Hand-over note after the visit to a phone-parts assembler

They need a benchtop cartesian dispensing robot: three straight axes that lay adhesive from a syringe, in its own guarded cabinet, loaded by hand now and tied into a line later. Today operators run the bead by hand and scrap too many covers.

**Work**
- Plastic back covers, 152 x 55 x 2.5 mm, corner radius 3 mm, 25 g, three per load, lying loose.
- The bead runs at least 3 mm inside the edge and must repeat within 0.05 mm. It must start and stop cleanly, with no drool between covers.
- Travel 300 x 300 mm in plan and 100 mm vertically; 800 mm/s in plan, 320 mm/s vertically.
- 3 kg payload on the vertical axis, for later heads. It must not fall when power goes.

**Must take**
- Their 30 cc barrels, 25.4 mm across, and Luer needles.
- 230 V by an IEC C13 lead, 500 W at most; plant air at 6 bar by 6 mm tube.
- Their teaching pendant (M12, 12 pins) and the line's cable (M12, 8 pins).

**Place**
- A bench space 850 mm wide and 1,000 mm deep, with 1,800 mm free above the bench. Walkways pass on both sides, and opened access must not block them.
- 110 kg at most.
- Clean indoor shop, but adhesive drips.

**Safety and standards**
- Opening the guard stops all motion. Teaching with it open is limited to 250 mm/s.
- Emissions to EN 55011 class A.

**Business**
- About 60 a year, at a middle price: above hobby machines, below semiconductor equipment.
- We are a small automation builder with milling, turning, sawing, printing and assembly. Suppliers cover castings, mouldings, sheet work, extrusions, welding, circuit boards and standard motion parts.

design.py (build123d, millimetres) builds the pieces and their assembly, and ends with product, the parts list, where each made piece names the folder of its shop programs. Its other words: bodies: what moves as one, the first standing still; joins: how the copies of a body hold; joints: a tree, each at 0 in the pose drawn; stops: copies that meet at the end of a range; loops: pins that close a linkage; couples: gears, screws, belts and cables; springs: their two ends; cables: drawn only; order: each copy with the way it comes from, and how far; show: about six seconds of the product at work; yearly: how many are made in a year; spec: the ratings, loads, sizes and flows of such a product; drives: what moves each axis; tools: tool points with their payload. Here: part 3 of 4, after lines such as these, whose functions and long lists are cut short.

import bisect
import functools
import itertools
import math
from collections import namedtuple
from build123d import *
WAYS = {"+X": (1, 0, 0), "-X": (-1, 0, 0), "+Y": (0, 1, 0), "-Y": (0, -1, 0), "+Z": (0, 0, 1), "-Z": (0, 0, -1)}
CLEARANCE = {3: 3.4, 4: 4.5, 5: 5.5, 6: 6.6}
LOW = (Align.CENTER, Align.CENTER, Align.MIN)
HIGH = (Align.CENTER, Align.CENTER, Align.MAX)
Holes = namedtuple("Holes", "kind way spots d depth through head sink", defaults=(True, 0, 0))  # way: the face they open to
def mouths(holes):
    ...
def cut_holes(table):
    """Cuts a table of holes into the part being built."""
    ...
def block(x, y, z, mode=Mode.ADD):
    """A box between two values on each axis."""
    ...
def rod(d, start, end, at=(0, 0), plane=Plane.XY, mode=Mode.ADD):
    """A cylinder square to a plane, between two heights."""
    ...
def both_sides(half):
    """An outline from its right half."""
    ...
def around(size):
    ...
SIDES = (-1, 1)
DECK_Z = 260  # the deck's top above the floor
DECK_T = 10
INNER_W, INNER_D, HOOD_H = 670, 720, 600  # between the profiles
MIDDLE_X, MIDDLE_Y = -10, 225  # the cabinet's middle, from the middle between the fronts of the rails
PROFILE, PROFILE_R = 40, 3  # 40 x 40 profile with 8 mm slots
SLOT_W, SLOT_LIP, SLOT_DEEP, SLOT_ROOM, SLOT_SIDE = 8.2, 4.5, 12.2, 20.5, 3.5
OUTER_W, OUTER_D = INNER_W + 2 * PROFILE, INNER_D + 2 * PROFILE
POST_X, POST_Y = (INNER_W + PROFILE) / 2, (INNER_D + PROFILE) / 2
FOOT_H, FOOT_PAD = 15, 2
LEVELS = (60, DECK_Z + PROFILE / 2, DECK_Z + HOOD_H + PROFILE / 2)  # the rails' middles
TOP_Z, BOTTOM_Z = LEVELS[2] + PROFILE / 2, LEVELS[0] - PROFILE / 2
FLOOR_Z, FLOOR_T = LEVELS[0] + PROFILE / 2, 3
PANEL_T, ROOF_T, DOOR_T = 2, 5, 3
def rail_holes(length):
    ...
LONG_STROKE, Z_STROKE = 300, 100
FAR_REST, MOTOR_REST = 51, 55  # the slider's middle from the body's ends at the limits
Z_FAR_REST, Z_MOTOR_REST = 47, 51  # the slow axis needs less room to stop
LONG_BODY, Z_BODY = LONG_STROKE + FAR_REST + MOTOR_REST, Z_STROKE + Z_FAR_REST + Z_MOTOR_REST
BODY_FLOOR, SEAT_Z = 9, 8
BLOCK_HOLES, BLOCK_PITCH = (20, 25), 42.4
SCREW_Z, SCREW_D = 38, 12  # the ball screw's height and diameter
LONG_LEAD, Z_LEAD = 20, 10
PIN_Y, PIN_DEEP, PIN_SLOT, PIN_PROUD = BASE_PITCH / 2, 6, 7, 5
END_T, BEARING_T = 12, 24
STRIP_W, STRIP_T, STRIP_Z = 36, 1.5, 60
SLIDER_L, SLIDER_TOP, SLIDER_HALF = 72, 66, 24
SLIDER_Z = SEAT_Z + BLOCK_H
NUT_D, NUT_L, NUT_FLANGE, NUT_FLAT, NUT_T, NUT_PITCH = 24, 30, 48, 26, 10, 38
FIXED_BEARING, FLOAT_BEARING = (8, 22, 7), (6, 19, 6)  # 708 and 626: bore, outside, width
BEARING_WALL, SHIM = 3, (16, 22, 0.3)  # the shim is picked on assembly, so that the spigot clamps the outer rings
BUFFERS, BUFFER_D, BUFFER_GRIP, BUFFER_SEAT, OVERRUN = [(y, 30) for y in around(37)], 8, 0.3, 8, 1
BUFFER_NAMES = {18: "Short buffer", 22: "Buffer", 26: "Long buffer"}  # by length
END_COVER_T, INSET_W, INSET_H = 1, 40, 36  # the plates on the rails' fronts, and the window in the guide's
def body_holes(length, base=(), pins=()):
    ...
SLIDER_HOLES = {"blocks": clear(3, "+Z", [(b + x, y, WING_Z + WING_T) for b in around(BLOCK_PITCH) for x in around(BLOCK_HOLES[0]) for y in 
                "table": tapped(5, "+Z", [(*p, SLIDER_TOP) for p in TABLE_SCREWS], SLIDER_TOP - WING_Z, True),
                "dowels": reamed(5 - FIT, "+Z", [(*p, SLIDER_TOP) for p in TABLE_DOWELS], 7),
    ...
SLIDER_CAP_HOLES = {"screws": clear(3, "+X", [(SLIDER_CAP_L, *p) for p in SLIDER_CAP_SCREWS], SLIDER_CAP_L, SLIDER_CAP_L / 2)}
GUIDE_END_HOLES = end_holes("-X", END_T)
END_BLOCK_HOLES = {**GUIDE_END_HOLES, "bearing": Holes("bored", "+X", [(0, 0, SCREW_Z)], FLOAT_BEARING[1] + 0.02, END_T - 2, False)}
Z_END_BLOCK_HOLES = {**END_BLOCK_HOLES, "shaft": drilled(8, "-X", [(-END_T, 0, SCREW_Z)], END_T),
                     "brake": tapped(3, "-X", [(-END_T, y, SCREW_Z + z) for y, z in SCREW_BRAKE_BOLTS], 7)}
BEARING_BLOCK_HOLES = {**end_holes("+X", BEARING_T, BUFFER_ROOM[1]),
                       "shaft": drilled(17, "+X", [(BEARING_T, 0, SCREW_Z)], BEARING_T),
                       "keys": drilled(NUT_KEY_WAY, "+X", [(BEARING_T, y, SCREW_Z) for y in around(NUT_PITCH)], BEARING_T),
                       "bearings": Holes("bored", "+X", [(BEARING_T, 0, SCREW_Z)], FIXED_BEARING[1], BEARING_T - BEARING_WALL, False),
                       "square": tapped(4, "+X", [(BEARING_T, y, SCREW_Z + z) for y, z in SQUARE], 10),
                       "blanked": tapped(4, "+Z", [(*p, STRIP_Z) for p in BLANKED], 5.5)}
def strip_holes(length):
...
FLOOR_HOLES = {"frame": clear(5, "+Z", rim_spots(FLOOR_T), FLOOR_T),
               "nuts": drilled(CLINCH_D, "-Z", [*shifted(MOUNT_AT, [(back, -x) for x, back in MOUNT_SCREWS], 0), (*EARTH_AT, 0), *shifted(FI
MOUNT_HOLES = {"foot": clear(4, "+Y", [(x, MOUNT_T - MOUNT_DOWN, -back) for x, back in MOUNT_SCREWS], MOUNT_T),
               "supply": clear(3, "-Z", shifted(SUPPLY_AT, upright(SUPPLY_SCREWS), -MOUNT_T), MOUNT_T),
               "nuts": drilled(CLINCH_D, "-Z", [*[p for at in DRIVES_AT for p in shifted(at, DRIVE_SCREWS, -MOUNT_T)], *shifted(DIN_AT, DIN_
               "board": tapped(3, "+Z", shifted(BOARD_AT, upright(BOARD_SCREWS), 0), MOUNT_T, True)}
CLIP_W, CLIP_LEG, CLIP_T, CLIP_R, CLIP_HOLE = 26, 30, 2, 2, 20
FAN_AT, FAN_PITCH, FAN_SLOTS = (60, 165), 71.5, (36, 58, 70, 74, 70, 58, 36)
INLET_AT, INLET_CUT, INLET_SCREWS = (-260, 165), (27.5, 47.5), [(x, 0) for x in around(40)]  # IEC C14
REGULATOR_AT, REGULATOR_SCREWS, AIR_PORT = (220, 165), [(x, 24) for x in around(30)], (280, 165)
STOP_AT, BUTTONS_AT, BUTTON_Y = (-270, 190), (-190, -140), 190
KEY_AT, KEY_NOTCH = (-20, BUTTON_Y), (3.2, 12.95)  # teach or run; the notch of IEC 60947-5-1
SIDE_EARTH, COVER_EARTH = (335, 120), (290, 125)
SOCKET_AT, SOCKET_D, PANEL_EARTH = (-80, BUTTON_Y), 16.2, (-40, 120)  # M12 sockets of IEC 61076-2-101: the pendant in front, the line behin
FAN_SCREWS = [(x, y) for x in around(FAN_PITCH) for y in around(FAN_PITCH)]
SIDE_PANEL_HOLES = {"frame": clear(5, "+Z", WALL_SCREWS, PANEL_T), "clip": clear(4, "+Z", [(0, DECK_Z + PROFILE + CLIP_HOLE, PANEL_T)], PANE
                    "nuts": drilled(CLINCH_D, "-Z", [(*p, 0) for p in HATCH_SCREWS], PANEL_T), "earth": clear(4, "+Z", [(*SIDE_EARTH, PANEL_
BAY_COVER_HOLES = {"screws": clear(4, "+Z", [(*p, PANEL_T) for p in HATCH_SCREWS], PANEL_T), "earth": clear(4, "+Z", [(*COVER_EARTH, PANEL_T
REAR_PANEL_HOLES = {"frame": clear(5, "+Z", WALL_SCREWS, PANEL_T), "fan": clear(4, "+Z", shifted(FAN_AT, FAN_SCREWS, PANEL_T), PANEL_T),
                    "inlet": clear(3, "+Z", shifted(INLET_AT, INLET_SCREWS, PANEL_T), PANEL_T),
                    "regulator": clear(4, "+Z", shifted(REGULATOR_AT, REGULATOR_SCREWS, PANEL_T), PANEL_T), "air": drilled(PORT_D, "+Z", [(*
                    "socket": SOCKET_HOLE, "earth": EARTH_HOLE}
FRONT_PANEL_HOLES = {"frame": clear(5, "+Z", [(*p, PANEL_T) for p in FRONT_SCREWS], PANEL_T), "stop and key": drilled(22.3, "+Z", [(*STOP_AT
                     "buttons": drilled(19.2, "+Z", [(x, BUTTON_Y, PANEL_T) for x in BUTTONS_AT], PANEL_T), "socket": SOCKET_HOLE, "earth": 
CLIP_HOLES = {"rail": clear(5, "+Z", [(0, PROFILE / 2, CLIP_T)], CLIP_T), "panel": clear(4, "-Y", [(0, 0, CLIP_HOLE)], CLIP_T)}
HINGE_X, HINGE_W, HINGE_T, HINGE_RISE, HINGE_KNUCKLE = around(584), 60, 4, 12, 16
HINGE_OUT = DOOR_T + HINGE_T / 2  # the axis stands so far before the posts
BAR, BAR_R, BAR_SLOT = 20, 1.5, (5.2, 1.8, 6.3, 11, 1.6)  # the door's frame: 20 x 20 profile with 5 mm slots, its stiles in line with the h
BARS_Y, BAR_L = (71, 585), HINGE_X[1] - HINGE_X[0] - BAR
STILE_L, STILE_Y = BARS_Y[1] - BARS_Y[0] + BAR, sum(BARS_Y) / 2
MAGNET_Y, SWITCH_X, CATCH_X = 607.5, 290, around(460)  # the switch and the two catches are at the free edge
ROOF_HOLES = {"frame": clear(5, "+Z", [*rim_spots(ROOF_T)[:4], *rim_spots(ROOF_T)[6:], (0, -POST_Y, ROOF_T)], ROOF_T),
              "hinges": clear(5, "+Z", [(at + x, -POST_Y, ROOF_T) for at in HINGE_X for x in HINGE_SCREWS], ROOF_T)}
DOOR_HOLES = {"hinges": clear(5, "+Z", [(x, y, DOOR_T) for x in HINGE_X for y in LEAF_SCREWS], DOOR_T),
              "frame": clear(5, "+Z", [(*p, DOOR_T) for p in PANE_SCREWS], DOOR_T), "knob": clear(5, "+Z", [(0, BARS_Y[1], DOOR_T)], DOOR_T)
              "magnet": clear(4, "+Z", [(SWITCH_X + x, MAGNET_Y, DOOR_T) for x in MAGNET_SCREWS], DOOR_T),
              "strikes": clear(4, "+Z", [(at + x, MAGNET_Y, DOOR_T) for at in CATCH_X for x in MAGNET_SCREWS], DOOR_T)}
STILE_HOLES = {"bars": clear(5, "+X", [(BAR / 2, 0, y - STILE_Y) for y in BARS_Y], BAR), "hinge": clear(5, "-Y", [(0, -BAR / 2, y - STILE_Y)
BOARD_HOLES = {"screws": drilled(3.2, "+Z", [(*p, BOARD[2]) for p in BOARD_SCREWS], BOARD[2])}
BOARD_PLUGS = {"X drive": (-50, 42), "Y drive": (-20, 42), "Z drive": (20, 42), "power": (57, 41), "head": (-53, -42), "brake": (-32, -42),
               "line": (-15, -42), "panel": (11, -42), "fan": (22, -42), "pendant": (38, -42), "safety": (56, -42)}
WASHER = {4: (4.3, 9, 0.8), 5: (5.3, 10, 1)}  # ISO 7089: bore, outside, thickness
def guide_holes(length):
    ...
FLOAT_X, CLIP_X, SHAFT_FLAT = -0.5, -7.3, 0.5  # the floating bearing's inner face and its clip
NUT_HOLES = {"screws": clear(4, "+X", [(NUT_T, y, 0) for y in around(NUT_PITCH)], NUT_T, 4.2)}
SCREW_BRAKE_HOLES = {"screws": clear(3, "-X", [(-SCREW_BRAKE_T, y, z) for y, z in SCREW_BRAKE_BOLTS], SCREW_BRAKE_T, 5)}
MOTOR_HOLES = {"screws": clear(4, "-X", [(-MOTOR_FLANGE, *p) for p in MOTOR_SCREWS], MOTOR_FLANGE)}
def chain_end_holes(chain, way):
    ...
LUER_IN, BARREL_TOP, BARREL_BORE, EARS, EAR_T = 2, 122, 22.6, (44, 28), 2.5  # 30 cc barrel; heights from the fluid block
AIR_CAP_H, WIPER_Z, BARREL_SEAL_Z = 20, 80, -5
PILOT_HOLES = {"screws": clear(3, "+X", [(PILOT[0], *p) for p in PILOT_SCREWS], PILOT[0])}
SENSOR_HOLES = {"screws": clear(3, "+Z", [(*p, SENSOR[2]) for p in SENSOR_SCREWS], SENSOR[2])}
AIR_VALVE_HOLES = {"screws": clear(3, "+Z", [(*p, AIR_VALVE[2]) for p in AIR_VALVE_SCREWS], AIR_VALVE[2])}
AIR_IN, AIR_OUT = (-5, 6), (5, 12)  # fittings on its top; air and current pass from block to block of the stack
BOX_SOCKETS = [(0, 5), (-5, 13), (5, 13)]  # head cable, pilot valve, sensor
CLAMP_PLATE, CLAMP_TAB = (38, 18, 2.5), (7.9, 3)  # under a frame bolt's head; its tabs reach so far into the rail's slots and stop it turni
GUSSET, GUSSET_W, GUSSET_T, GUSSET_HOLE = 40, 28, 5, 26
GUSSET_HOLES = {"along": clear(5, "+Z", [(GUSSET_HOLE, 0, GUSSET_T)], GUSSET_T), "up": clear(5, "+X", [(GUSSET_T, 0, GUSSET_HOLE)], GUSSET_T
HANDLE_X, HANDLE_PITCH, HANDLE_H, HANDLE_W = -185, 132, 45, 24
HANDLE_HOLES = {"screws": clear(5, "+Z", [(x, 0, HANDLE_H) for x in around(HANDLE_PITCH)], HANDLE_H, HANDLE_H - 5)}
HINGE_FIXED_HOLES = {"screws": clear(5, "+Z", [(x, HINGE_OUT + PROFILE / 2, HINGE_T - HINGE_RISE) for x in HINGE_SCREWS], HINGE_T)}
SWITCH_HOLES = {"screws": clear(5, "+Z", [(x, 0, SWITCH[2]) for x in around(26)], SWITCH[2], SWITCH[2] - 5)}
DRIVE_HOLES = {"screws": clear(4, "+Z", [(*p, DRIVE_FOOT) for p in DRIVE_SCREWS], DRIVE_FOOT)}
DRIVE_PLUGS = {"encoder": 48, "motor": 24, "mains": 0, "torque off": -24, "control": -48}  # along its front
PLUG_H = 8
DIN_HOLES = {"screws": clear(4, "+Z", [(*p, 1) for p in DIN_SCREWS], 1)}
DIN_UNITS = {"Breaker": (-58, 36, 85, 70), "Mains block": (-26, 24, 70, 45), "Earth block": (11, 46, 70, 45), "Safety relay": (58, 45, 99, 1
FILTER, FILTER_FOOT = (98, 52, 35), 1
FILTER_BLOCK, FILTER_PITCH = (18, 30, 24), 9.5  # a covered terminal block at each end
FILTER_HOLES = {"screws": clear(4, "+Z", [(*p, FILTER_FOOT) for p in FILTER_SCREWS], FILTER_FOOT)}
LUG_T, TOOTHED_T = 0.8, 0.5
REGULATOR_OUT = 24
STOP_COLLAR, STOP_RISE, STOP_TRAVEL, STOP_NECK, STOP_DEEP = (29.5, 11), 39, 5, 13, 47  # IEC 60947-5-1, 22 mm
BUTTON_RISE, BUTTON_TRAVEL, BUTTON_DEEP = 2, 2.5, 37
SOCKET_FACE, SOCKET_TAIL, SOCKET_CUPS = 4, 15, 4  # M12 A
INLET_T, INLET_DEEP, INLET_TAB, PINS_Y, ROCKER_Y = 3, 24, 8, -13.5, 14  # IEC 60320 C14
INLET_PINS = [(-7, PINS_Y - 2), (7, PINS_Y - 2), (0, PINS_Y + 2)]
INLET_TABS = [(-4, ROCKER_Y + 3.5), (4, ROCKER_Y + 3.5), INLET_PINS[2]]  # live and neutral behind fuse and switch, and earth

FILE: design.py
INLET_HOLES = {"screws": Holes("countersunk", "+Z", [(*p, INLET_T) for p in INLET_SCREWS], CLEARANCE[3], INLET_T, True, 6.4)}


def make_inlet():
    with BuildPart() as inlet:
        with BuildSketch():
            Polygon(*both_sides([(15.5, -25.75), (25, -3), (25, 3), (15.5, 25.75)]), align=None)
        extrude(amount=INLET_T)
        block(around(INLET_CUT[0] - 0.4), around(INLET_CUT[1] - 0.4), (-INLET_DEEP, 0))
        with BuildSketch(Plane.XY.offset(INLET_T)):
            Polygon(*both_sides([(12.3, PINS_Y - 8.3), (12.3, PINS_Y + 3.3), (7.3, PINS_Y + 8.3)]), align=None)
        extrude(amount=-16.5, mode=Mode.SUBTRACT)
        with Locations(*[(*p, INLET_T - 16.5) for p in INLET_PINS]):
            Box(2, 4, 15, align=LOW)
        with Locations(*[(*p, -INLET_DEEP) for p in INLET_TABS]):
            Box(0.8, 4.8, INLET_TAB, align=HIGH)
        block(around(19.2), (ROCKER_Y - 6.5, ROCKER_Y + 6.5), (-6, INLET_T), Mode.SUBTRACT)
        block(around(23), around(7), (INLET_T, INLET_T + 0.5))  # fuse drawer
        cut_holes(INLET_HOLES)
    return inlet.part


def make_inlet_rocker():
    with BuildPart() as rocker:
        with BuildSketch(Plane.XZ):
            Polygon((-8.8, 3.2), (-8.2, -3), (8.2, -3), (8.8, 3.2), (0, 1.8), align=None)
        extrude(amount=6.3, both=True)
    return rocker.part


SUPPLY_SIZE, SUPPLY_STEP, SUPPLY_PITCH, SUPPLY_FIRST = (99, 82, 30), 17, 9.5, -33.25  # the terminals: their room, pitch and the first one's place


def make_supply():
    end, top = SUPPLY_SIZE[0] / 2, SUPPLY_SIZE[2]
    with BuildPart() as supply:
        Box(*SUPPLY_SIZE, align=LOW)
        with Locations((-SUPPLY_STEP / 2, 0, top)), GridLocations(8, 1, 8, 1):  # vents
            Box(4, 60, 1, align=HIGH, mode=Mode.SUBTRACT)
        block((end - SUPPLY_STEP, end), around(SUPPLY_SIZE[1]), (top - 13, top), Mode.SUBTRACT)
        with Locations(*[(end - SUPPLY_STEP / 2 - 1, SUPPLY_FIRST + (k - 0.5) * SUPPLY_PITCH, top - 13) for k in range(6)]):
            Box(SUPPLY_STEP - 2, 1.5, 8, align=LOW)
        with Locations(*SUPPLY_SCREWS):
            Cylinder(1.5, 3, align=LOW, mode=Mode.SUBTRACT)
    return supply.part


def make_supply_cover():
    end, top = SUPPLY_SIZE[0] / 2, SUPPLY_SIZE[2]
    with BuildPart() as cover:
        across = (SUPPLY_FIRST - SUPPLY_PITCH / 2 - 0.75, SUPPLY_FIRST + 4.5 * SUPPLY_PITCH + 0.75)
        block((end - SUPPLY_STEP + 0.3, end), across, (top - 1.7, top - 0.5))
        block((end - 1.2, end), across, (top - 7.5, top - 0.5))
    return cover.part


FAN_W, FAN_T, FAN_FLANGE, FAN_HUB, FAN_ARM, FAN_BLADES = 80, 25, 4, 35, 3, 7


def make_fan():
    with BuildPart() as frame:
        with BuildSketch(Plane.XY, Plane.XY.offset(FAN_T - FAN_FLANGE)):
            RectangleRounded(FAN_W, FAN_W, 3.5)
        extrude(amount=FAN_FLANGE)
        rod(FAN_W - 0.4, 0, FAN_T)
        rod(FAN_W - 3.6, 0, FAN_T, mode=Mode.SUBTRACT)
        rod(FAN_HUB, 0, FAN_ARM)
        for turn in (0, 90):
            Box(FAN_W - 2, 4, FAN_ARM, rotation=(0, 0, turn), align=LOW)
        with Locations(*FAN_SCREWS):
            Cylinder(3.5, FAN_T, align=LOW)
            Cylinder(2.15, FAN_T, align=LOW, mode=Mode.SUBTRACT)
    return frame.part


def make_fan_rotor():
    with BuildPart() as rotor:
        rod(FAN_HUB, FAN_ARM + 0.4, FAN_T - 0.5)
        with Locations((0, 0, (FAN_T + FAN_ARM) / 2)), PolarLocations(25, FAN_BLADES):
            Box(21, 22, 1.2, rotation=(45, 0, 0))
    return rotor.part


# ---------------------------------------------------------------- where every copy stands, on which body, and how it goes in
places, bodies, joins, joints, couples, loops, drives = {}, {"frame": []}, [], [], [], [], []
UP, DOWN, RIGHT, LEFT, BACK, FRONT = (0, 0, 1), (0, 0, -1), (1, 0, 0), (-1, 0, 0), (0, 1, 0), (0, -1, 0)
ALONG_X = Rot(0, 90, 0)  # lays a part's z along x


def facing(origin, x, z):
    return Plane(origin, x_dir=x, z_dir=z).location


def point(at, spot=(0, 0, 0)):
    return [round(v, 3) for v in (at * Pos(*spot)).position]


def heading(at, way):
    return [round(v, 4) for v in (at * Pos(*way)).position - at.position]


def put(piece, at, body="frame"):
    places.setdefault(piece, []).append(at)
    name = f"{piece}-{len(places[piece])}"
    bodies.setdefault(body, []).append(name)
    return name


def step(copies, way=None, travel=60, at=Location()):
    copies = [copies] if isinstance(copies, str) else list(copies)
    return {"put": copies, "from": heading(at, way), "travel": travel} if way else {"put": copies}


def group(name, steps, way=None, travel=60, at=Location()):
    return [{"group": name, "steps": steps}, step("@" + name, way, travel, at)]


def screws(piece, at, holes, body="frame", lift=0):
    """A screw on each seat of these holes, and the step that drives them. Those of the gantry go in with medium thread locker."""
    return step([put(piece, at * mouth * Pos(0, 0, lift - holes.sink), body) for mouth in mouths(holes)], WAYS[holes.way], 60 + holes.sink, at)


def far_side(piece, at, holes, grip, body="frame", travel=40):
    """A nut or washer on each screw, so far from its seat."""
    return step([put(piece, at * mouth * Pos(0, 0, -grip) * Rot(180, 0, 0), body) for mouth in mouths(holes)], [-w for w in WAYS[holes.way]], travel, at)


def bolted(piece, at, holes, grip, body):
    """M4 screws with washers and self-locking nuts."""
    return [screws(piece, at, holes, body), far_side("Washer M4", at, holes, grip, body, 12), far_side("Nyloc nut M4", at, holes, grip + WASHER[4][2], body, 12)]


def pressed(piece, host, at, holes, body, proud):
    """Dowels or buffers, pushed into these holes until they stand so far out."""
    copies = [put(piece, at * mouth * Pos(0, 0, proud) * Rot(180, 0, 0), body) for mouth in mouths(holes)]
    joins.extend([copy, host, "press"] for copy in copies)
    return step(copies, WAYS[holes.way], 30, at)


def bearing(name, at, fixed, turning, way, frame):
    return step([put(f"{name} outer ring", at * ALONG_X, fixed), put(f"{name} inner ring", at * ALONG_X, turning)], way, 70, frame)


def axis(name, at, host, rider, length, travel, lead=0, sense=1, clock=0, cover=None):
    """One axis module, less its motor: the steps that build it, and its slider's place. Without a lead it only guides."""
    size, far_rest, motor_rest = ("Long", FAR_REST, MOTOR_REST) if length == LONG_BODY else ("Z", Z_FAR_REST, Z_MOTOR_REST)
    far_gap, motor_gap = (rest - SLIDER_L // 2 - OVERRUN for rest in (far_rest, motor_rest))  # how far the buffers stand out to meet the slider
    holes, ride, far_end, spindle = body_holes(length), at * Pos(far_rest + travel, 0, 0), at * Pos(length, 0, 0), f"{name} screw"
    body, rail_at = put(f"{size} body", at, host), at * Pos(0, 0, SEAT_Z)
    steps = [step(body), pressed("Dowel 3x10", body, at, holes["far dowels"], host, 4), pressed("Dowel 3x10", body, at, holes["motor dowels"], host, 4),
             step(put(f"{size} guide rail", rail_at, host), UP, 60, at), screws("Socket screw M3x10", rail_at, guide_holes(length)["screws"], host)]
    steps[-1]["travel"] = 70
    slider, ends = put("Slider", ride, rider), []
    sliding = [step(slider), step([put("Guide block", ride * Pos(x, 0, SEAT_Z), rider) for x in around(BLOCK_PITCH)], DOWN, 30, at),
               screws("Socket screw M3x6", ride, SLIDER_HOLES["blocks"], rider)]
    if lead:
        line, nut_at = at * Pos(0, 0, SCREW_Z), ride * Pos(SLIDER_L / 2, 0, SCREW_Z)
        screw, nut = put(f"{size} ball screw", line * Rot(clock, 0, 0), spindle), put(f"{size} ball nut", nut_at, rider)
        sliding += [step([screw, nut], RIGHT, length + 60, at), screws("Socket screw M4x14", nut_at, NUT_HOLES["screws"], rider)]
        joints.append({"name": spindle, "type": "hinge", "on": host, "moves": spindle, "at": point(line, (length + 10, 0, 0)), "axis": heading(at, RIGHT)})
        couples.append({"follows": spindle, "drive": name, "ratio": -sense * 360 / lead, "between": [screw, nut], "unit": True})
    steps += group(f"{name} slider", sliding, RIGHT, length + 60, at)

    def end(piece, end_at, table, way, proud):
        copy, seats = put(piece, end_at, host), table["buffers"]
        ends.append(copy)
        return [*group(f"{copy} with buffers", [step(copy), pressed(BUFFER_NAMES[proud + seats.depth], copy, end_at, seats, host, proud)], way, 90, at),
                screws("Socket screw M4x16", end_at, table["screws"], host)]

    if lead:
        width = FIXED_BEARING[2]
        steps += [*end("Bearing block", far_end, BEARING_BLOCK_HOLES, RIGHT, motor_gap - NUT_T), screws("Washer M4", far_end, BEARING_BLOCK_HOLES["blanked"], host),
                  screws("Button screw M4x5", far_end, BEARING_BLOCK_HOLES["blanked"], host, WASHER[4][2])]
        steps += [bearing("Thrust bearing", line * Pos(length + BEARING_WALL + k * width, 0, 0), host, spindle, RIGHT, at) for k in range(2)]
        steps += [step(put("Locknut", line * Pos(length + BEARING_WALL + 2 * width, 0, 0) * ALONG_X, spindle), RIGHT, 50, at),
                  step(put("Shim", line * Pos(length + BEARING_WALL + 2 * width, 0, 0) * ALONG_X, host), RIGHT, 50, at),
                  bearing("Floating bearing", line * Pos(FLOAT_X - FLOAT_BEARING[2], 0, 0), host, spindle, LEFT, at)]
        clip = put("E clip", line * Pos(CLIP_X + 0.025, 0, 0) * ALONG_X, spindle)
        joins.append([clip, screw, "snap"])
        # With both bearings in, the slider is run from end to end, and the nut's screws are tightened at the motor end.
        end_piece, end_table = ("Z end block", Z_END_BLOCK_HOLES) if size == "Z" else ("End block", END_BLOCK_HOLES)
        steps += [step(clip, UP, 30, at), *end(end_piece, at, end_table, LEFT, far_gap)]
    else:
        steps += end("Guide end", far_end * Rot(0, 0, 180), GUIDE_END_HOLES, RIGHT, motor_gap) + end("Guide end", at, GUIDE_END_HOLES, LEFT, far_gap)
    strip_at = at * Pos(0, 0, STRIP_Z)
    steps += [step(put(f"{size} strip", strip_at, host), UP, 30, at), screws("Button screw M3x6", strip_at, strip_holes(length)["screws"], host)]
    for cap_at in (ride * Rot(0, 0, turn) * Pos(SLIDER_L / 2, 0, 0) for turn in (0, 180)):
        steps += [step(put("Slider cap", cap_at, rider), UP, 30, at), screws("Socket screw M3x10", cap_at, SLIDER_CAP_HOLES["screws"], rider)]
    if cover:
        plate = put(cover, at * facing((-END_T - END_COVER_T, 0, 0), BACK, RIGHT), host)
        joins.append([plate, ends[-1], "glue"])  # by adhesive film
        steps.append(step(plate, LEFT, 20, at))
    return steps, ride, slider, screw if lead else None

def belt_drive(name, at, host, screw, motor, fold):
    """The motor, folded back beside the axis. at: on the screw's axis at the bearing block's outer face, y toward the motor."""
    rotor, motor_at = f"{name} rotor", at * Pos(0, fold, 0)
    parts = [put(motor, motor_at, host), put(f"{motor} rotor", motor_at, rotor)]
    steps = [step(put(f"{name.upper()} pulley plate", at, host), RIGHT, 40, at), screws("Socket screw M4x16", at, PULLEY_PLATE_HOLES["square"], host), step(parts, LEFT, 40, at),
             *bolted("Socket screw M4x20", motor_at, MOTOR_HOLES["screws"], MOTOR_FLANGE + PLATE_T, host)]
    wheels = []
    for piece, shaft_at, body, shaft in (("Screw pulley", at, f"{name} screw", DRIVE_END), ("Motor pulley", motor_at, rotor, MOTOR_SHAFT)):
        wheels.append(put(piece, shaft_at * Pos(PULLEY_X, 0, 0), body))
        set_screw = put("Set screw M3x4", shaft_at * Pos(PULLEY_X + PULLEY_HUB / 2, 0, shaft / 2 - SHAFT_FLAT + 4), body)
        steps += [step(wheels[-1], RIGHT, 30, at), step(set_screw, UP, 30, at)]
    belt, cover_at = put(f"{name.upper()} belt", at * Pos(PULLEY_X + (PULLEY_HUB + PULLEY_L) / 2, 0, 0), host), at * Pos(PLATE_T, 0, 0)
    steps += [{"put": [belt], "in_place": "wound"},  # it goes on together with the motor's pulley, and the motor is then slid out to tension it
              step(put(f"{name.upper()} belt cover", cover_at, host), RIGHT, 30, at), screws("Socket screw M3x25", cover_at, PULLEY_COVER_HOLES["screws"], host)]
    joints.append({"name": rotor, "type": "hinge", "on": host, "moves": rotor, "at": point(motor_at), "axis": heading(at, RIGHT)})
    couples.append({"follows": rotor, "drive": f"{name} screw", "between": wheels[::-1], "belt": belt})
    return steps, parts, motor_at


def thrust(torque, lead, efficiency):
    return round(2000 * math.pi * torque * efficiency / lead)


RATED, PEAK = 0.32, 0.95  # N m of the 100 W servo


def driven(name, on, moves, at, way, limits, motor, lead, efficiency, speed, brake=False):
    joints.insert(len(drives), {"name": name, "type": "slide", "on": on, "moves": moves, "at": point(at, (0, 0, SLIDER_Z)), "axis": way, "range": limits})
    drives.append({"joint": name, "by": motor, "rated": thrust(RATED, lead, efficiency), "peak": thrust(PEAK, lead, efficiency), "speed": speed, "brake": brake})


# The frame. A ball keeps each slot nut in its place. Each rail gets a bolt and a clamp plate at both ends on the bench, is slid down
# the posts' slots on them, and is drawn tight with a key through the post.
MIDDLE, DECK = Pos(MIDDLE_X, MIDDLE_Y, 0), Pos(0, 0, DECK_Z)
loaded, profiles, depths = {}, {}, {}


def profile(piece, at, length, body="frame"):
    copy = put(piece, at, body)
    loaded[copy], profiles[copy], depths[copy] = [step(copy)], (at, length), []
    return copy


def slide_in(piece, at, body):
    """Puts a nut into the slot of the nearest profile; the deepest go in first."""
    offsets = {copy: (place.inverse() * at).position for copy, (place, _) in profiles.items()}
    copy = min((c for c, p in offsets.items() if abs(p.Z) < profiles[c][1]), key=lambda c: math.hypot(offsets[c].X, offsets[c].Y))
    along = heading(profiles[copy][0], UP)
    bisect.insort(depths[copy], offsets[copy].Z)
    loaded[copy].insert(1 + depths[copy].index(offsets[copy].Z), step(put(piece, facing(at.position, along, heading(at, UP)), body), along, TOP_Z))


def slot_screws(piece, at, holes, grip, body="frame"):
    """Screws through these holes, each into a slot nut in the profile that lies grip under its seat."""
    nut, lip = ("Door nut", BAR_SLOT[1]) if body == "door" else ("Slot nut", SLOT_LIP)
    for mouth in mouths(holes):
        slide_in(nut, at * mouth * Pos(0, 0, -holes.sink - grip - lip), body)
    return screws(piece, at, holes, body)


def with_nuts(copy, way=None, travel=TOP_Z):
    return group(f"{copy} with nuts", loaded[copy], way, travel)


def bolted_rail(piece, at, length):
    copy = profile(piece, at, length / 2)
    for end in (at * mouth * Pos(0, 0, SLOT_LIP) for holes in rail_holes(length).values() for mouth in mouths(holes)):
        out = heading(end, UP)
        loaded[copy] += [step(put("Clamp plate", facing(end.position, UP, out)), out, 30), step(put("Button screw M8x20", end * Pos(0, 0, CLAMP_PLATE[2])), out, 40)]
    return copy


CORNERS = [(-1, -1), (1, -1), (1, 1), (-1, 1)]
post_places = [MIDDLE * Pos(x * POST_X, y * POST_Y, FOOT_H) * Rot(0, 0, 90 * k) for k, (x, y) in enumerate(CORNERS)]
posts = [profile("Post", at, TOP_Z) for at in post_places]
rails = [[*[bolted_rail("Side rail", MIDDLE * Pos(side * POST_X, 0, z) * Rot(-90, 0, 0), INNER_D) for side in SIDES],
          *[bolted_rail("Cross rail", MIDDLE * Pos(0, side * POST_Y, z) * ALONG_X, INNER_W) for side in SIDES]] for z in LEVELS]


def earth_point(name, at, wall=0):
    """A lug on a toothed washer, which bites through paint and anodising: screwed down, or held by a nut where the screw comes through a wall."""
    lugs[name] = at * Pos(0, 0, TOOTHED_T)
    top, stack = lugs[name] * Pos(0, 0, LUG_T), [step(put("Toothed washer", at), UP, 20, at), step(put("Earth lug", lugs[name]), UP, 20, at)]
    if wall:
        return [step(put("Button screw M4x8", at * Pos(0, 0, -wall) * Rot(180, 0, 0)), DOWN, 20, at), *stack, step(put("Nut M4", top), UP, 20, at)]
    return [*stack, step(put("Button screw M4x8", top), UP, 20, at)]


def panel_earth(name, at, spot=PANEL_EARTH):
    return earth_point(name, at * Pos(*spot, 0) * Rot(0, 0, 90) * Rot(180, 0, 0), PANEL_T)


def clinched(host, at, holes):
    nuts = [put("Clinch nut M4", at * mouth) for mouth in mouths(holes)]
    joins.extend([nut, host, "press"] for nut in nuts)
    return step(nuts, WAYS[holes.way], 20, at)


lugs, order = {}, [step(posts[0])]
for rail, post in zip((rails[0][2], rails[0][1], rails[0][3], rails[0][0]), (*posts[1:], None)):
    order += with_nuts(rail, UP) + ([step(post, UP, TOP_Z)] if post else [])
order += [step([put(f"Foot {part}", at) for part in ("stud", "base", "pad")], DOWN, 50) for at in post_places]

# The control bay: the gear goes on its plate, and the plate on the floor.
FLOOR = MIDDLE * Pos(0, 0, FLOOR_Z)
BAY = FLOOR * facing((*MOUNT_AT, FLOOR_T + MOUNT_DOWN), FRONT, LEFT)
drive_places, din_at = [BAY * Pos(*at, 0) for at in DRIVES_AT], BAY * Pos(*DIN_AT, 0)
supply_at, board_at = BAY * Pos(*SUPPLY_AT, 0) * Rot(0, 0, 90), BAY * Pos(*BOARD_AT, STANDOFF_H) * Rot(0, 0, 90)
filter_at = FLOOR * Pos(*FILTER_AT, FLOOR_T)
filter_ends = {end: filter_at * Pos(end * (FILTER[0] - FILTER_BLOCK[0]) / 2, 0, FILTER_FOOT) for end in SIDES}
floor, mounting_plate, din_rail = put("Floor", FLOOR), put("Mounting plate", BAY), put("DIN rail", din_at)
gear = [step(mounting_plate), clinched(mounting_plate, BAY, MOUNT_HOLES["nuts"]), step([put("Supply", supply_at), put("Supply cover", supply_at)], LEFT),
        screws("Button screw M3x5", BAY, MOUNT_HOLES["supply"]), step(din_rail, LEFT), screws("Button screw M4x8", din_at, DIN_HOLES["screws"]),
        *earth_point("plate", BAY * Pos(*MOUNT_EARTH, 0))]
for at in drive_places:
    gear += [step(put("Servo drive", at), LEFT), screws("Button screw M4x10", at, DRIVE_HOLES["screws"])]
for name, unit in DIN_UNITS.items():
    copy = put(name, din_at * Pos(unit[0], 0, 0))
    joins.append([copy, din_rail, "snap"])
    gear.append(step(copy, LEFT))
gear += [step([put("Standoff", BAY * mouth) for mouth in mouths(MOUNT_HOLES["board"])], LEFT), step(put("Controller board", board_at), LEFT),
         screws("Button screw M3x6", board_at, BOARD_HOLES["screws"])]
bay = [step(floor), clinched(floor, FLOOR, FLOOR_HOLES["nuts"]), *earth_point("floor", FLOOR * Pos(*EARTH_AT, FLOOR_T) * Rot(0, 0, 90)),
       step([put("Mains filter", filter_at), put("Filter input", filter_ends[1]), put("Filter output", filter_ends[-1])], UP), screws("Button screw M4x8", filter_at, FILTER_HOLES["screws"]),
       *group("gear", gear, UP), screws("Button screw M4x10", BAY, MOUNT_HOLES["foot"])]
order += [*group("bay", bay, UP, TOP_Z), slot_screws("Button screw M5x12", FLOOR, FLOOR_HOLES["frame"], FLOOR_T)]

# X: the driven rail on the left with its motor in line, the guide on the right.
x_at, guide_at = (DECK * facing((side * RAIL_SPAN / 2, END_T, 0), BACK, UP) for side in SIDES)
x_steps, x_ride, x_slider, x_screw = axis("x", x_at, "frame", "bridge", LONG_BODY, X_AT, LONG_LEAD, cover="End cover")
guide_steps, guide_ride, _, _ = axis("guide", guide_at, "frame", "bridge", LONG_BODY, X_AT, cover="Guide cover")
housing_at = x_at * Pos(LONG_BODY + BEARING_T, 0, 0)
x_motor_at = housing_at * Pos(HOUSING_L, 0, SCREW_Z) * Rot(0, 180, 0)
coupling = put("Coupling", housing_at * Pos(COUPLING_X, 0, SCREW_Z), "x screw")
x_motor = [put("Motor", x_motor_at), put("Motor rotor", x_motor_at, "x screw")]
joins += [[coupling, x_screw, "clamp"], [coupling, x_motor[1], "clamp"]]
x_steps += [step(put("Coupling housing", housing_at), BACK), screws("Socket screw M4x16", housing_at, HOUSING_HOLES["square"]), step(coupling, BACK), step(x_motor, BACK),
            screws("Socket screw M4x12", x_motor_at, MOTOR_HOLES["screws"]), step(put("Motor hood", housing_at), UP, 70),
            *[screws("Button screw M3x6", housing_at, holes) for holes in HOOD_HOLES.values()]]
driven("x", "frame", "bridge", x_ride, BACK, [-X_AT, LONG_STROKE - X_AT], x_motor, LONG_LEAD, 0.9, 800)

# The deck takes its frame, both rails and the tray's posts from below, and then goes down between the posts.
deck_at, tray_at = MIDDLE * DECK, DECK * Pos(0, TRAY_Y, TRAY_Z)


def from_below(holes):
    return holes._replace(way="-Z", spots=[(x, y, z - holes.depth) for x, y, z in holes.spots])


deck, mat = put("Deck", deck_at), put("Mat", DECK)
liners = [put("Chain port liner", DECK * Pos(*CHAIN_PORT, 0)), put("Motor port liner", DECK * Pos(*MOTOR_PORT, 0)), put("Deck grommet", DECK * Pos(*DOOR_PORT, -DECK_T))]
joins += [[mat, deck, "glue"], *[[liner, deck, "snap"] for liner in liners]]
order += group("deck", [step(deck), step(liners, UP, 20), *earth_point("deck", DECK * Pos(*DECK_EARTH, -DECK_T) * Rot(0, 0, -90) * Rot(180, 0, 0)),
                        pressed("Dowel 5x12", deck, deck_at, DECK_HOLES["pins"], "frame", PIN_PROUD),
                        *[s for rail in rails[1] for s in with_nuts(rail, UP, 60)], slot_screws("Socket screw M5x20", deck_at, from_below(DECK_HOLES["frame"]), DECK_T),
                        *group("x axis", x_steps, UP, 80), *group("guide axis", guide_steps, UP, 80), screws("Socket screw M6x20", deck_at, from_below(DECK_HOLES["axes"])),
                        step(mat, UP, 80), step([put("Tray post", DECK * Pos(x, TRAY_Y + y, 0)) for x, y in TRAY_POSTS], UP),
                        screws("Washer M5", deck_at, from_below(DECK_HOLES["tray"])),
                        screws("Socket screw M5x20", deck_at, from_below(DECK_HOLES["tray"]), lift=WASHER[5][2])], UP, TOP_Z)
deck_down = len(order)  # the posts get their nuts here, once the deck has passed

INNER_X, INNER_Y, RAIL_TOP = INNER_W / 2, INNER_D / 2, DECK_Z + PROFILE
gusset_places = [*[facing((x * POST_X, y * INNER_Y, RAIL_TOP), (0, -y, 0), UP) for x, y in CORNERS], *[facing((x * INNER_X, POST_Y, RAIL_TOP), (-x, 0, 0), UP) for x in SIDES],
                 *[facing((x * INNER_X, INNER_Y, LEVELS[1]), (-x, 0, 0), FRONT) for x in SIDES]]
for at in gusset_places:
    order += [step(put("Gusset", MIDDLE * at), (0.7071, 0, 0.7071), 40, at), *[slot_screws("Socket screw M5x16", MIDDLE * at, holes, GUSSET_T) for holes in GUSSET_HOLES.values()]]

# The bridge and its Y axis.
beam_at, y_at = DECK * Pos(0, BEAM_Y, BEAM_Z), DECK * facing((Y_START, BEAM_Y, Y_AXIS_Z), LEFT, FRONT)
y_steps, y_ride, y_slider, y_screw = axis("y", y_at, "bridge", "carriage", LONG_BODY, Y_AT, LONG_LEAD, -1, -90)
steps, y_motor, y_motor_at = belt_drive("y", y_at * Pos(LONG_BODY + BEARING_T, 0, SCREW_Z) * Rot(-90, 0, 0), "bridge", y_screw, "Motor", Y_FOLD)
driven("y", "bridge", "carriage", y_ride, RIGHT, [Y_AT - LONG_STROKE, Y_AT], y_motor, LONG_LEAD, 0.85, 800)
trough_at, bracket_at = DECK * Pos(0, Y_CHAIN_Y, TROUGH_Z), DECK * Pos(0, BEAM_Y + WEB_T, X_BRACKET_Z)
beam = put("Beam", beam_at, "bridge")
# The guided side is tightened after the bridge has been run from end to end.
order += [pressed("Dowel 5x24", x_slider, x_ride, SLIDER_HOLES["dowels"], "bridge", 17),
          step([put("Bridge foot", ride * Pos(0, 0, SLIDER_TOP), "bridge") for ride in (x_ride, guide_ride)], UP),
          *group("beam", [step(beam), pressed("Dowel 5x12", beam, beam_at, BEAM_HOLES["pins"], "bridge", PIN_PROUD)], UP),
          *[screws(piece, beam_at, BEAM_HOLES[side], "bridge", lift) for side in ("driven side", "guided side") for piece, lift in (("Washer M5", 0), ("Button screw M5x30", WASHER[5][2]))],
          *group("y axis", y_steps, FRONT, 80), screws("Socket screw M6x18", beam_at, BEAM_HOLES["axis"], "bridge"), *steps,
          step(put("Chain bracket", bracket_at, "bridge"), UP), screws("Button screw M4x10", bracket_at, X_BRACKET_HOLES["screws"], "bridge")]

# The carriage and its Z axis.
plate_at, z_at = DECK * facing((HEAD_X, BEAM_Y - SLIDER_TOP, Y_AXIS_Z), RIGHT, FRONT), DECK * facing((HEAD_X, Z_BASE_Y, Z_START), UP, FRONT)
z_steps, z_ride, z_slider, z_screw = axis("z", z_at, "carriage", "head", Z_BODY, Z_AT, Z_LEAD)
brake_at = z_at * Pos(-END_T, 0, SCREW_Z)
brake_hub = put("Brake hub", brake_at, "z screw")
joins.append([brake_hub, z_screw, "clamp"])
z_steps += [step(brake_hub, LEFT, 40, z_at), step(put("Screw brake", brake_at, "carriage"), LEFT, 40, z_at),
            screws("Socket screw M3x25", brake_at, SCREW_BRAKE_HOLES["screws"], "carriage")]
steps, z_motor, z_motor_at = belt_drive("z", z_at * Pos(Z_BODY + BEARING_T, 0, SCREW_Z), "carriage", z_screw, "Brake motor", Z_FOLD)
driven("z", "carriage", "head", z_ride, UP, [-Z_AT, Z_STROKE - Z_AT], z_motor, Z_LEAD, 0.85, 320, True)
arm_at = DECK * Pos(HEAD_X, Z_BASE_Y, ARM_Z)
box_at, *air_valve_places = (plate_at * Pos(x, AIR_VALVE_Y, Z_PLATE_T) for x in (BOX_X, *AIR_VALVE_X))
z_plate = put("Z plate", plate_at, "carriage")
order += [pressed("Dowel 5x16", y_slider, y_ride, SLIDER_HOLES["dowels"], "carriage", 9),
          *group("z plate", [step(z_plate), pressed("Dowel 5x12", z_plate, plate_at, Z_PLATE_HOLES["pins"], "carriage", PIN_PROUD)], FRONT),
          screws("Socket screw M5x14", plate_at, Z_PLATE_HOLES["slider"], "carriage"), *group("z axis", z_steps + steps, FRONT, 80),
          screws("Socket screw M6x20", plate_at, from_below(Z_PLATE_HOLES["axis"]), "carriage"),
          step(put("Chain trough", trough_at, "bridge"), UP), screws("Flat screw M3x12", trough_at, TROUGH_HOLES["screws"], "bridge"),
          step(put("Chain arm", arm_at, "carriage"), UP), screws("Button screw M4x10", arm_at, ARM_HOLES["screws"], "carriage")]
for piece, at in zip(("Junction box", "Inlet air valve", "Air valve"), (box_at, *air_valve_places)):
    order += [step(put(piece, at, "carriage"), FRONT), screws("Socket screw M3x25", at, AIR_VALVE_HOLES["screws"], "carriage")]

# The head.
tool_at = DECK * facing((HEAD_X, Z_BASE_Y - SLIDER_TOP, TOOL_Z), RIGHT, FRONT)
valve_at = DECK * Pos(HEAD_X, Z_BASE_Y - SLIDER_TOP - TOOL_T - VALVE_BACK, TOOL_Z - TOOL_DROP)
cap_at, pilot_at, syringe_at, seat_at = valve_at * Pos(0, 0, VALVE_H), valve_at * Pos(VALVE_W / 2, 0, 0), valve_at * Pos(0, SYRINGE_Y, 0), valve_at * Pos(0, 0, -FLUID_H)
sensor_at, air_cap_at = tool_at * Pos(*SENSOR_AT, TOOL_T), syringe_at * Pos(0, 0, BARREL_TOP)
piston, stem, spring = put("Valve piston", valve_at, "stem"), put("Valve stem", valve_at, "stem"), put("Valve spring", valve_at * Pos(0, 0, PISTON_Z + PISTON_T), "head")
valve_cap, fluid_block, seat = put("Valve cap", cap_at, "head"), put("Fluid block", valve_at, "head"), put("Valve seat", seat_at, "head")
adapter, syringe, wiper = put("Luer adapter", syringe_at, "head"), put("Syringe", syringe_at, "head"), put("Wiper", syringe_at * Pos(0, 0, WIPER_Z), "head")
air_cap, needle = put("Air cap", air_cap_at, "head"), put("Needle", seat_at, "head")
joins += [[stem, piston, "press"], [needle, seat, "press"],
          [syringe, adapter, "press"],  # a Luer cone, drawn tight by half a turn of its lock
          [wiper, syringe, "press"]]  # air pushes it down as the barrel empties
joints.append({"name": "valve", "type": "slide", "on": "head", "moves": "stem", "at": point(valve_at, (0, 0, PISTON_Z)), "axis": UP, "range": [0, LIFT]})
seals = [put(f"O ring {bore}", valve_at * Pos(0, 0, z), "stem") for bore, (_, z) in zip((17, 5), PISTON_GROOVES)]
valve = [step(put("Valve body", valve_at, "head")), *group("piston", [step(piston), step(stem, DOWN), step(seals[0], UP), step(seals[1], DOWN)], UP, 100), step(spring, UP),
         step(valve_cap, UP), screws("Socket screw M3x12", cap_at, VALVE_CAP_HOLES["screws"], "head"),
         *group("fluid block", [step(fluid_block), step(put("O ring 3", valve_at * Pos(0, 0, FLUID_SPIGOT - GROOVE_W / 2), "head"), UP), step(adapter, UP),
                                screws("Nylon washer M4", valve_at, FLUID_BLOCK_HOLES["plug"], "head"), screws("Button screw M4x5", valve_at, FLUID_BLOCK_HOLES["plug"], "head", WASHER[4][2]),
                                step(put("O ring 7", seat_at * Pos(0, 0, SEAT_SPIGOT + SEAT_SEAL / 2), "head"), DOWN), step(seat, DOWN)], DOWN),
         screws("Socket screw M3x25", valve_at, FLUID_BLOCK_HOLES["screws"], "head"),
         step(put("Pilot valve", pilot_at, "head"), RIGHT), screws("Socket screw M3x20", pilot_at, PILOT_HOLES["screws"], "head")]
tool_plate = put("Tool plate", tool_at, "head")
order += [pressed("Dowel 5x16", z_slider, z_ride, SLIDER_HOLES["dowels"], "head", 9),
          *group("tool plate", [step(tool_plate), pressed("Dowel 4x14", tool_plate, tool_at, TOOL_PLATE_HOLES["valve dowels"], "head", 6)], FRONT),
          screws("Socket screw M5x14", tool_at, TOOL_PLATE_HOLES["slider"], "head"), *group("valve", valve, FRONT), screws("Socket screw M4x50", valve_at, VALVE_BODY_HOLES["screws"], "head"),
          step(put("Height sensor", sensor_at, "head"), FRONT), screws("Socket screw M3x25", sensor_at, SENSOR_HOLES["screws"], "head"),
          step(syringe, UP, 130), step(wiper, UP),
          {"group": "air cap", "steps": [step(air_cap), step(put("O ring 20", air_cap_at * Pos(0, 0, BARREL_SEAL_Z), "head"), DOWN)]},
          {**step("@air cap", UP, 30), "turn": {"at": point(air_cap_at), "axis": UP, "angle": 90}}, step(needle, DOWN, 20), step(put("Tip nut", seat_at, "head"), DOWN, 40)]


def drag_chain(name, chain, at, host, rider, foot_screw, holder):
    """Lays a chain from its fixed end; gives the body and place of every part of it."""
    ends, (along, rise) = f"{name.upper()} chain", chain_span(chain)
    end_at = at * Pos(along, 0, rise) * Rot(0, 180, 0)
    copy, body, run = put(f"{ends} fixed end", at, host), host, [(host, at * Pos(-CHAIN_FOOT[1], 0, 0))]
    order.extend([step(copy, UP), screws(foot_screw, at, chain_end_holes(chain, -1)["screws"], host)])
    for k, turn in enumerate(chain_turns(chain)):
        at = at * Rot(0, -turn, 0)
        before, last = body, copy
        body = host if k < chain.still else f"{name} link {k}"
        copy = put(f"{ends} link", at, body)
        if body == host:
            joins.append([copy, last, "linked"])  # pinned like the others, but it never leaves its bed
        else:
            # Stops inside the link end its range, and keep the upper run straight
            joints.append({"name": body, "type": "hinge", "on": before, "moves": body, "at": point(at), "axis": heading(at, FRONT), "range": [-turn, LINK_SWING - turn], "limp": True})
        order.append({"put": [copy], "in_place": "opened"})  # its plates spring over the last link's pins
        run.append((body, at * Pos(LINK_P / 2, 0, 0)))
        at = at * Pos(LINK_P, 0, 0)
    loops.append({"between": [body, rider], "at": point(end_at), "axis": heading(end_at, FRONT)})
    order.extend([{"put": [put(f"{ends} moving end", end_at, rider)], "in_place": "opened"},
                  *bolted("Button screw M4x16", end_at, chain_end_holes(chain, 1)["screws"], CHAIN_FOOT_T + holder, rider)])
    return [*run, (rider, end_at * Pos(CHAIN_FOOT[1], 0, 0))]


x_run = drag_chain("x", X_CHAIN, DECK * facing((X_CHAIN_X, X_CHAIN_Y, CHAIN_LIFT), FRONT, UP), "frame", "bridge", "Button screw M4x10", X_BRACKET_T)
y_run = drag_chain("y", Y_CHAIN, DECK * Pos(Y_CHAIN_X, Y_CHAIN_Y, TROUGH_Z + TROUGH_T + CHAIN_LIFT), "bridge", "carriage", "Button screw M4x8", ARM_T)

# Tray and work.
tray = put("Tray", tray_at)
parts = [put("Workpiece", tray_at * Pos(0, k * PART_PITCH, TRAY_T - NEST_DEEP)) for k in (-1, 0, 1)]
joins += [[part, tray, "rests"] for part in parts]
order += [step(tray, UP, 40), screws("Washer M5", tray_at, TRAY_HOLES["pilots"]), screws("Socket screw M5x12", tray_at, TRAY_HOLES["pilots"], lift=WASHER[5][2]), step(parts, UP, 20)]

# The hood is closed: top rails, panels, roof and door.
order += [s for rail in rails[2] for s in with_nuts(rail, UP, 60)]
switch_at, *catch_places = (MIDDLE * Pos(x, -POST_Y, RAIL_TOP) for x in (SWITCH_X, *CATCH_X))
for piece, at in (("Door switch", switch_at), *[("Catch", at) for at in catch_places]):
    order += [step(put(piece, at), UP), slot_screws("Socket screw M5x16", at, SWITCH_HOLES["screws"], 5)]
handle_at = facing((HANDLE_X, MIDDLE_Y - OUTER_D / 2, LEVELS[1]), RIGHT, FRONT)
order += [step(put("Handle", handle_at), FRONT), slot_screws("Socket screw M5x16", handle_at, HANDLE_HOLES["screws"], 5)]
covers = []  # they go on last, when the bay is wired
for side in SIDES:
    clip_at, panel_at = MIDDLE * Pos(side * OUTER_W / 2, 0, RAIL_TOP) * Rot(0, 0, side * 90), MIDDLE * facing((side * OUTER_W / 2, 0, 0), (0, side, 0), (side, 0, 0))
    side_panel, cover_at = put("Side panel", panel_at), panel_at * Pos(0, 0, PANEL_T)
    order += [step(put("Panel clip", clip_at), UP), slot_screws("Button screw M5x12", clip_at, CLIP_HOLES["rail"], CLIP_T),
              *group(f"side panel {side}", [step(side_panel), clinched(side_panel, panel_at, SIDE_PANEL_HOLES["nuts"]), *panel_earth(f"side {side}", panel_at, SIDE_EARTH)], UP, 60, panel_at),
              slot_screws("Button screw M5x12", panel_at, SIDE_PANEL_HOLES["frame"], PANEL_T), screws("Button screw M4x8", panel_at, SIDE_PANEL_HOLES["clip"]),
              far_side("Nut M4", panel_at, SIDE_PANEL_HOLES["clip"], PANEL_T + CLIP_T)]
    covers += [*group(f"bay cover {side}", [step(put("Bay cover", cover_at)), *panel_earth(f"cover {side}", cover_at, COVER_EARTH)], UP, 60, panel_at),
               screws("Button screw M4x8", cover_at, BAY_COVER_HOLES["screws"])]


def socket(piece, plug, panel_at):
    at = panel_at * Pos(*SOCKET_AT, PANEL_T)
    return [step(put(piece, at), UP, 40, at), step(put(f"{piece} nut", at), DOWN, 40, at), step(put(plug, at * Pos(0, 0, SOCKET_FACE)), UP, 40, at)]

rear_at, front_at = MIDDLE * facing((0, OUTER_D / 2, 0), LEFT, BACK), MIDDLE * facing((0, -OUTER_D / 2, 0), RIGHT, FRONT)
fan_at, inlet_at, regulator_at = rear_at * Pos(*FAN_AT, 0) * Rot(0, 180, 0), rear_at * Pos(*INLET_AT, PANEL_T), rear_at * Pos(*REGULATOR_AT, PANEL_T)
rear_panel, grommet = put("Rear panel", rear_at), put("Grommet", rear_at * Pos(*AIR_PORT, 0))
joins.append([grommet, rear_panel, "snap"])
order += group("rear panel", [step(rear_panel), step([put("Fan", fan_at), put("Fan rotor", fan_at)], FRONT), screws("Button screw M4x35", rear_at, REAR_PANEL_HOLES["fan"]),
                              far_side("Nut M4", rear_at, REAR_PANEL_HOLES["fan"], PANEL_T + FAN_T), step([put("Inlet", inlet_at), put("Inlet rocker", inlet_at * Pos(0, ROCKER_Y, INLET_T - 1) * Rot(0, -9, 0))], BACK),
                              screws("Flat screw M3x10", rear_at, REAR_PANEL_HOLES["inlet"], lift=INLET_T + 0.1), far_side("Nut M3", rear_at, REAR_PANEL_HOLES["inlet"], PANEL_T),
                              step(put("Regulator", regulator_at), BACK), screws("Button screw M4x8", rear_at, from_below(REAR_PANEL_HOLES["regulator"])), step(grommet, BACK),
                              *socket("Line socket", "Line bridging plug", rear_at), *panel_earth("rear", rear_at)], BACK)
order.append(slot_screws("Button screw M5x12", rear_at, REAR_PANEL_HOLES["frame"], PANEL_T))
stop_at, button_places = front_at * Pos(*STOP_AT, PANEL_T), [front_at * Pos(x, BUTTON_Y, PANEL_T) for x in BUTTONS_AT]
front = [step(put("Front panel", front_at)), step([put("Stop body", stop_at), put("Stop head", stop_at, "stop")], FRONT), step(put("Stop nut", stop_at), BACK), step(put("Stop contacts", stop_at), BACK)]
# The stop latches when pressed and springs back when twisted; the two buttons spring back at once
joints.append({"name": "stop", "type": "slide", "on": "frame", "moves": "stop", "at": point(stop_at, (0, 0, STOP_RISE)), "axis": BACK, "range": [0, STOP_TRAVEL], "holds_by": "hand"})
for name, at in zip(("reset", "start"), button_places):
    front += [step([put("Button body", at), put("Button", at, name)], FRONT), step(put("Button nut", at), BACK)]
    joints.append({"name": name, "type": "slide", "on": "frame", "moves": name, "at": point(at, (0, 0, BUTTON_RISE)), "axis": BACK, "range": [0, BUTTON_TRAVEL], "holds_by": "hand"})
key_at = front_at * Pos(*KEY_AT, PANEL_T)
key_switch = [put("Key switch head", key_at), put("Key switch lock", key_at * Rot(0, 0, 45), "key")]
front += [step(key_switch, FRONT), step(put("Key switch nut", key_at), BACK), step(put("Key switch contacts", key_at), BACK)]
joints.append({"name": "key", "type": "hinge", "on": "frame", "moves": "key", "at": point(key_at), "axis": FRONT, "range": [-90, 0], "holds_by": key_switch})
order += [*group("front panel", front + socket("Socket", "Pendant bridging plug", front_at) + panel_earth("front", front_at), FRONT),
          slot_screws("Button screw M5x12", front_at, FRONT_PANEL_HOLES["frame"], PANEL_T), *covers]
order[deck_down:deck_down] = [nut for post in posts for nut in loaded[post][1:]]

roof_at, hinge_at = MIDDLE * Pos(0, 0, TOP_Z), MIDDLE * Pos(0, -OUTER_D / 2 - HINGE_OUT, TOP_Z + ROOF_T + HINGE_RISE)
door_at, roof = hinge_at * Pos(0, 0, HINGE_T / 2), put("Roof", roof_at)
order += [step(roof, UP), slot_screws("Button screw M5x14", roof_at, ROOF_HOLES["frame"], ROOF_T)]
for at in (hinge_at * Pos(x, 0, 0) for x in HINGE_X):
    order += [step([put("Hinge base", at), put("Hinge leaf", at, "door")], UP), slot_screws("Socket screw M5x20", at, HINGE_FIXED_HOLES["screws"], HINGE_T + ROOF_T)]
bars_at, knob_at = door_at * Pos(0, 0, DOOR_T + BAR / 2), door_at * Pos(0, BARS_Y[1], 0)
stile_places = [bars_at * Pos(x, STILE_Y, 0) * Rot(-90, 0, 0) * Rot(0, 0, turn) for x, turn in zip(HINGE_X, (180, 0))]
stiles = [profile("Door stile", at, STILE_L / 2, "door") for at in stile_places]
bars = [profile("Door bar", bars_at * Pos(0, y, 0) * ALONG_X, BAR_L / 2, "door") for y in BARS_Y]
door, knob = put("Door", door_at, "door"), put("Knob", knob_at * Rot(180, 0, 0), "door")
leaf = [*with_nuts(stiles[0]), *[s for copy in (*bars, stiles[1]) for s in with_nuts(copy, RIGHT, 30)], *[screws("Button screw M5x35", at, STILE_HOLES["bars"], "door") for at in stile_places],
        step(door, DOWN), slot_screws("Button screw M5x8", door_at, from_below(DOOR_HOLES["frame"]), DOOR_T, "door"),
        *group("knob", [step(knob), step(put("Threaded rod M5x40", knob_at * Pos(0, 0, (DOOR_T + BAR + 40) / 2), "door"), UP)], DOWN),
        step(put("Knob", knob_at * Pos(0, 0, DOOR_T + BAR), "door"), UP),  # the inner one fetches the door when it is folded back
        step(put("Door magnet", door_at * Pos(SWITCH_X, MAGNET_Y, DOOR_T), "door"), UP), screws("Button screw M4x10", door_at, from_below(DOOR_HOLES["magnet"]), "door"),
        step([put("Strike plate", door_at * Pos(x, MAGNET_Y, DOOR_T), "door") for x in CATCH_X], UP), screws("Button screw M4x6", door_at, from_below(DOOR_HOLES["strikes"]), "door")]
order += [*group("door", leaf, UP), screws("Button screw M5x30", door_at, DOOR_HOLES["hinges"], "door", BAR)]
# The two torque hinges hold 12 N m; the door weighs 9 N m on them at most. Shut, they push its edge out with 20 N at most, and the catches hold 50.
joints.append({"name": "door", "type": "hinge", "on": "frame", "moves": "door", "at": point(hinge_at), "axis": RIGHT, "range": [0, 270], "holds_by": ["Hinge base-1", "Hinge leaf-1"]})


# ---------------------------------------------------------------- cables and hoses
def route(body, corners, radius):
    """A cable's way along straight runs, with this radius at every corner."""
    corners = [Vector(*corner) for corner in corners]
    ways = [(b - a).normalized() for a, b in zip(corners, corners[1:])]
    spots = [(corners[0], ways[0])]
    for corner, before, after in zip(corners[1:], ways, ways[1:]):
        back = radius * math.tan(math.radians(before.get_angle(after)) / 2)
        if back > 0.1:
            spots += [(corner - before * back, before), (corner + after * back, after)]
    spots.append((corners[-1], ways[-1]))
    return [[body, [round(v, 2) for v in spot], [round(v, 4) for v in way]] for spot, way in spots]


def level(spot, z):
    return (spot[0], spot[1], z)


def over_deck(x, y, z):
    return (x, y, DECK_Z + z)


def in_chain(run, lane):
    return [[body, point(at, (0, lane * LANE, 0)), heading(at, RIGHT)] for body, at in run]


def cable(d, through, finish="black rubber"):
    return {"d": d, "finish": finish, "through": through}


def drive_plug(k, name, side=0):
    return point(drive_places[k], (-3, DRIVE_PLUGS[name] + side, DRIVE[2] - 30 + PLUG_H))


def board_plug(name, side=0):
    return point(board_at * Pos(1.25 * side, 0, 0), (*BOARD_PLUGS[name], BOARD[2] + 7))


def terminal(name, side, x=0):
    at, _, length, height = DIN_UNITS[name]
    return point(din_at, (at + x, side * (length / 2 - 8), height - 20))


def abreast(spot, x):
    return (x, spot[1], spot[2])


def to_bridge(start, lane, radius=16):
    """From a plug in the bay, or along these corners, up through the deck and along the X chain."""
    run = in_chain(x_run, lane)
    entry, rise = run[0][1], (run[0][1][0], CHAIN_PORT[1] + 4)
    way = start if len(start) > 1 else [*start, abreast(start[0], entry[0])]
    return route("frame", [*way, (*rise, way[-1][2]), (*rise, entry[2]), entry], radius)[:-1] + run


def to_carriage(start, x_lane, y_lane, radius=16):
    """On behind the beam and along the Y chain."""
    first, second = to_bridge(start, x_lane, radius), in_chain(y_run, y_lane)
    leave, entry = first[-1][1], second[0][1]
    back, across = 400 + y_lane * LANE, -150 + y_lane * LANE
    return first + route("bridge", [leave, (leave[0], back, leave[2]), (across, back, leave[2]), (across, entry[1], entry[2]), entry], 22)[1:-1] + second


def go_on(through, body, corners, radius):
    return through + route(body, [through[-1][1], *corners], radius)[1:]


ARCH = DECK * Pos(HEAD_X - 70, 235, 0) * Rot(0, 0, 229)  # the loop at the carriage: x runs out to the left and forward
ARCH_CORNERS, ARCH_LANE = [(55, 400, 0, 1), (114, 398, 0.5, 1), (140, 352, 1, 0.3), (140, 281, 1, -1)], 5.4  # x and z, and how the inner layer lies from them
ARCH_TIES = [(125, 373.3, 61), (137.3, 336, 90)]  # x, z and the bundle's slope


def arch(lane, layer):
    return [point(ARCH, (x - dx * layer * ARCH_LANE, lane * ARCH_LANE, z - dz * layer * ARCH_LANE)) for x, z, dx, dz in ARCH_CORNERS]


def on_stack(at, spot):
    return point(at, (spot[0], AIR_VALVE[1] / 2 + 6, spot[1]))


def over_arm(first, d, x, z, plug):
    """From the Y chain's end up and over to a fitting on the valve stack."""
    y, leave_z = first[-1][1][1:]
    return cable(d, go_on(first, "carriage", [(HEAD_X - x, y, leave_z), over_deck(HEAD_X - x, y, z), over_deck(HEAD_X - x, plug[1], z), level(plug, DECK_Z + z), plug], 3.1 * d))


order.append({"put": [put("Marker tie", ARCH * Pos(88, 0, 396.4) * Rot(0, 0, 180), "carriage")], "in_place": "tied"})
order.append({"put": [put("Cable tie", ARCH * Pos(x, 0, z) * Rot(0, slope, 0), "carriage") for x, z, slope in ARCH_TIES], "in_place": "tied"})
cables = []
for k, name in enumerate(("motor", "encoder")):
    plug = point(x_motor_at, (motor_plugs(MOTOR_L)[k], PLUG_Y, 8))
    start = drive_plug(0, name)
    under = level(plug, start[2])
    cables.append(cable(5, route("frame", [start, abreast(start, -325), abreast(under, -325), under, plug], 16)))
    first = to_bridge([drive_plug(1, name)], 2.5 - k)
    leave, plug = first[-1][1], point(y_motor_at, (motor_plugs(MOTOR_L)[k], PLUG_Y, 0))
    back = 380 + 6 * k
    cables.append(cable(5, go_on(first, "bridge", [(leave[0], back, leave[2]), (plug[0], back, leave[2]), level(plug, leave[2]), level(plug, plug[2] + 8)], 16)))
    first = to_carriage([drive_plug(2, name)], 0.5 - k, k - 1.5)
    leave, plug = first[-1][1], point(z_motor_at, (motor_plugs(MOTOR_L + BRAKE_L)[k], PLUG_Y + 4, 0))
    down = [over_deck(HEAD_X - 118, 168, 280), (HEAD_X - 112, *plug[1:])] if k else [(HEAD_X - 120, *plug[1:])]
    cables.append(cable(5, go_on(first, "carriage", [(HEAD_X - 56 - 6 * k, *leave[1:]), *arch(1 - k, 1), *down, plug], 18)))

cables.append(over_arm(to_carriage([board_plug("head")], -1.5, 0.5), 5, 56, 432, on_stack(box_at, BOX_SOCKETS[0])))
outlet, port = point(regulator_at, (30, 0, REGULATOR_OUT)), point(rear_at, (*AIR_PORT, 0))
first = to_carriage([outlet, (port[0], outlet[1], outlet[2]), (port[0], 520, port[2])], -2.5, 1.5, 19)
cables.append(over_arm(first, 6, 64, 440, on_stack(air_valve_places[0], AIR_IN)))
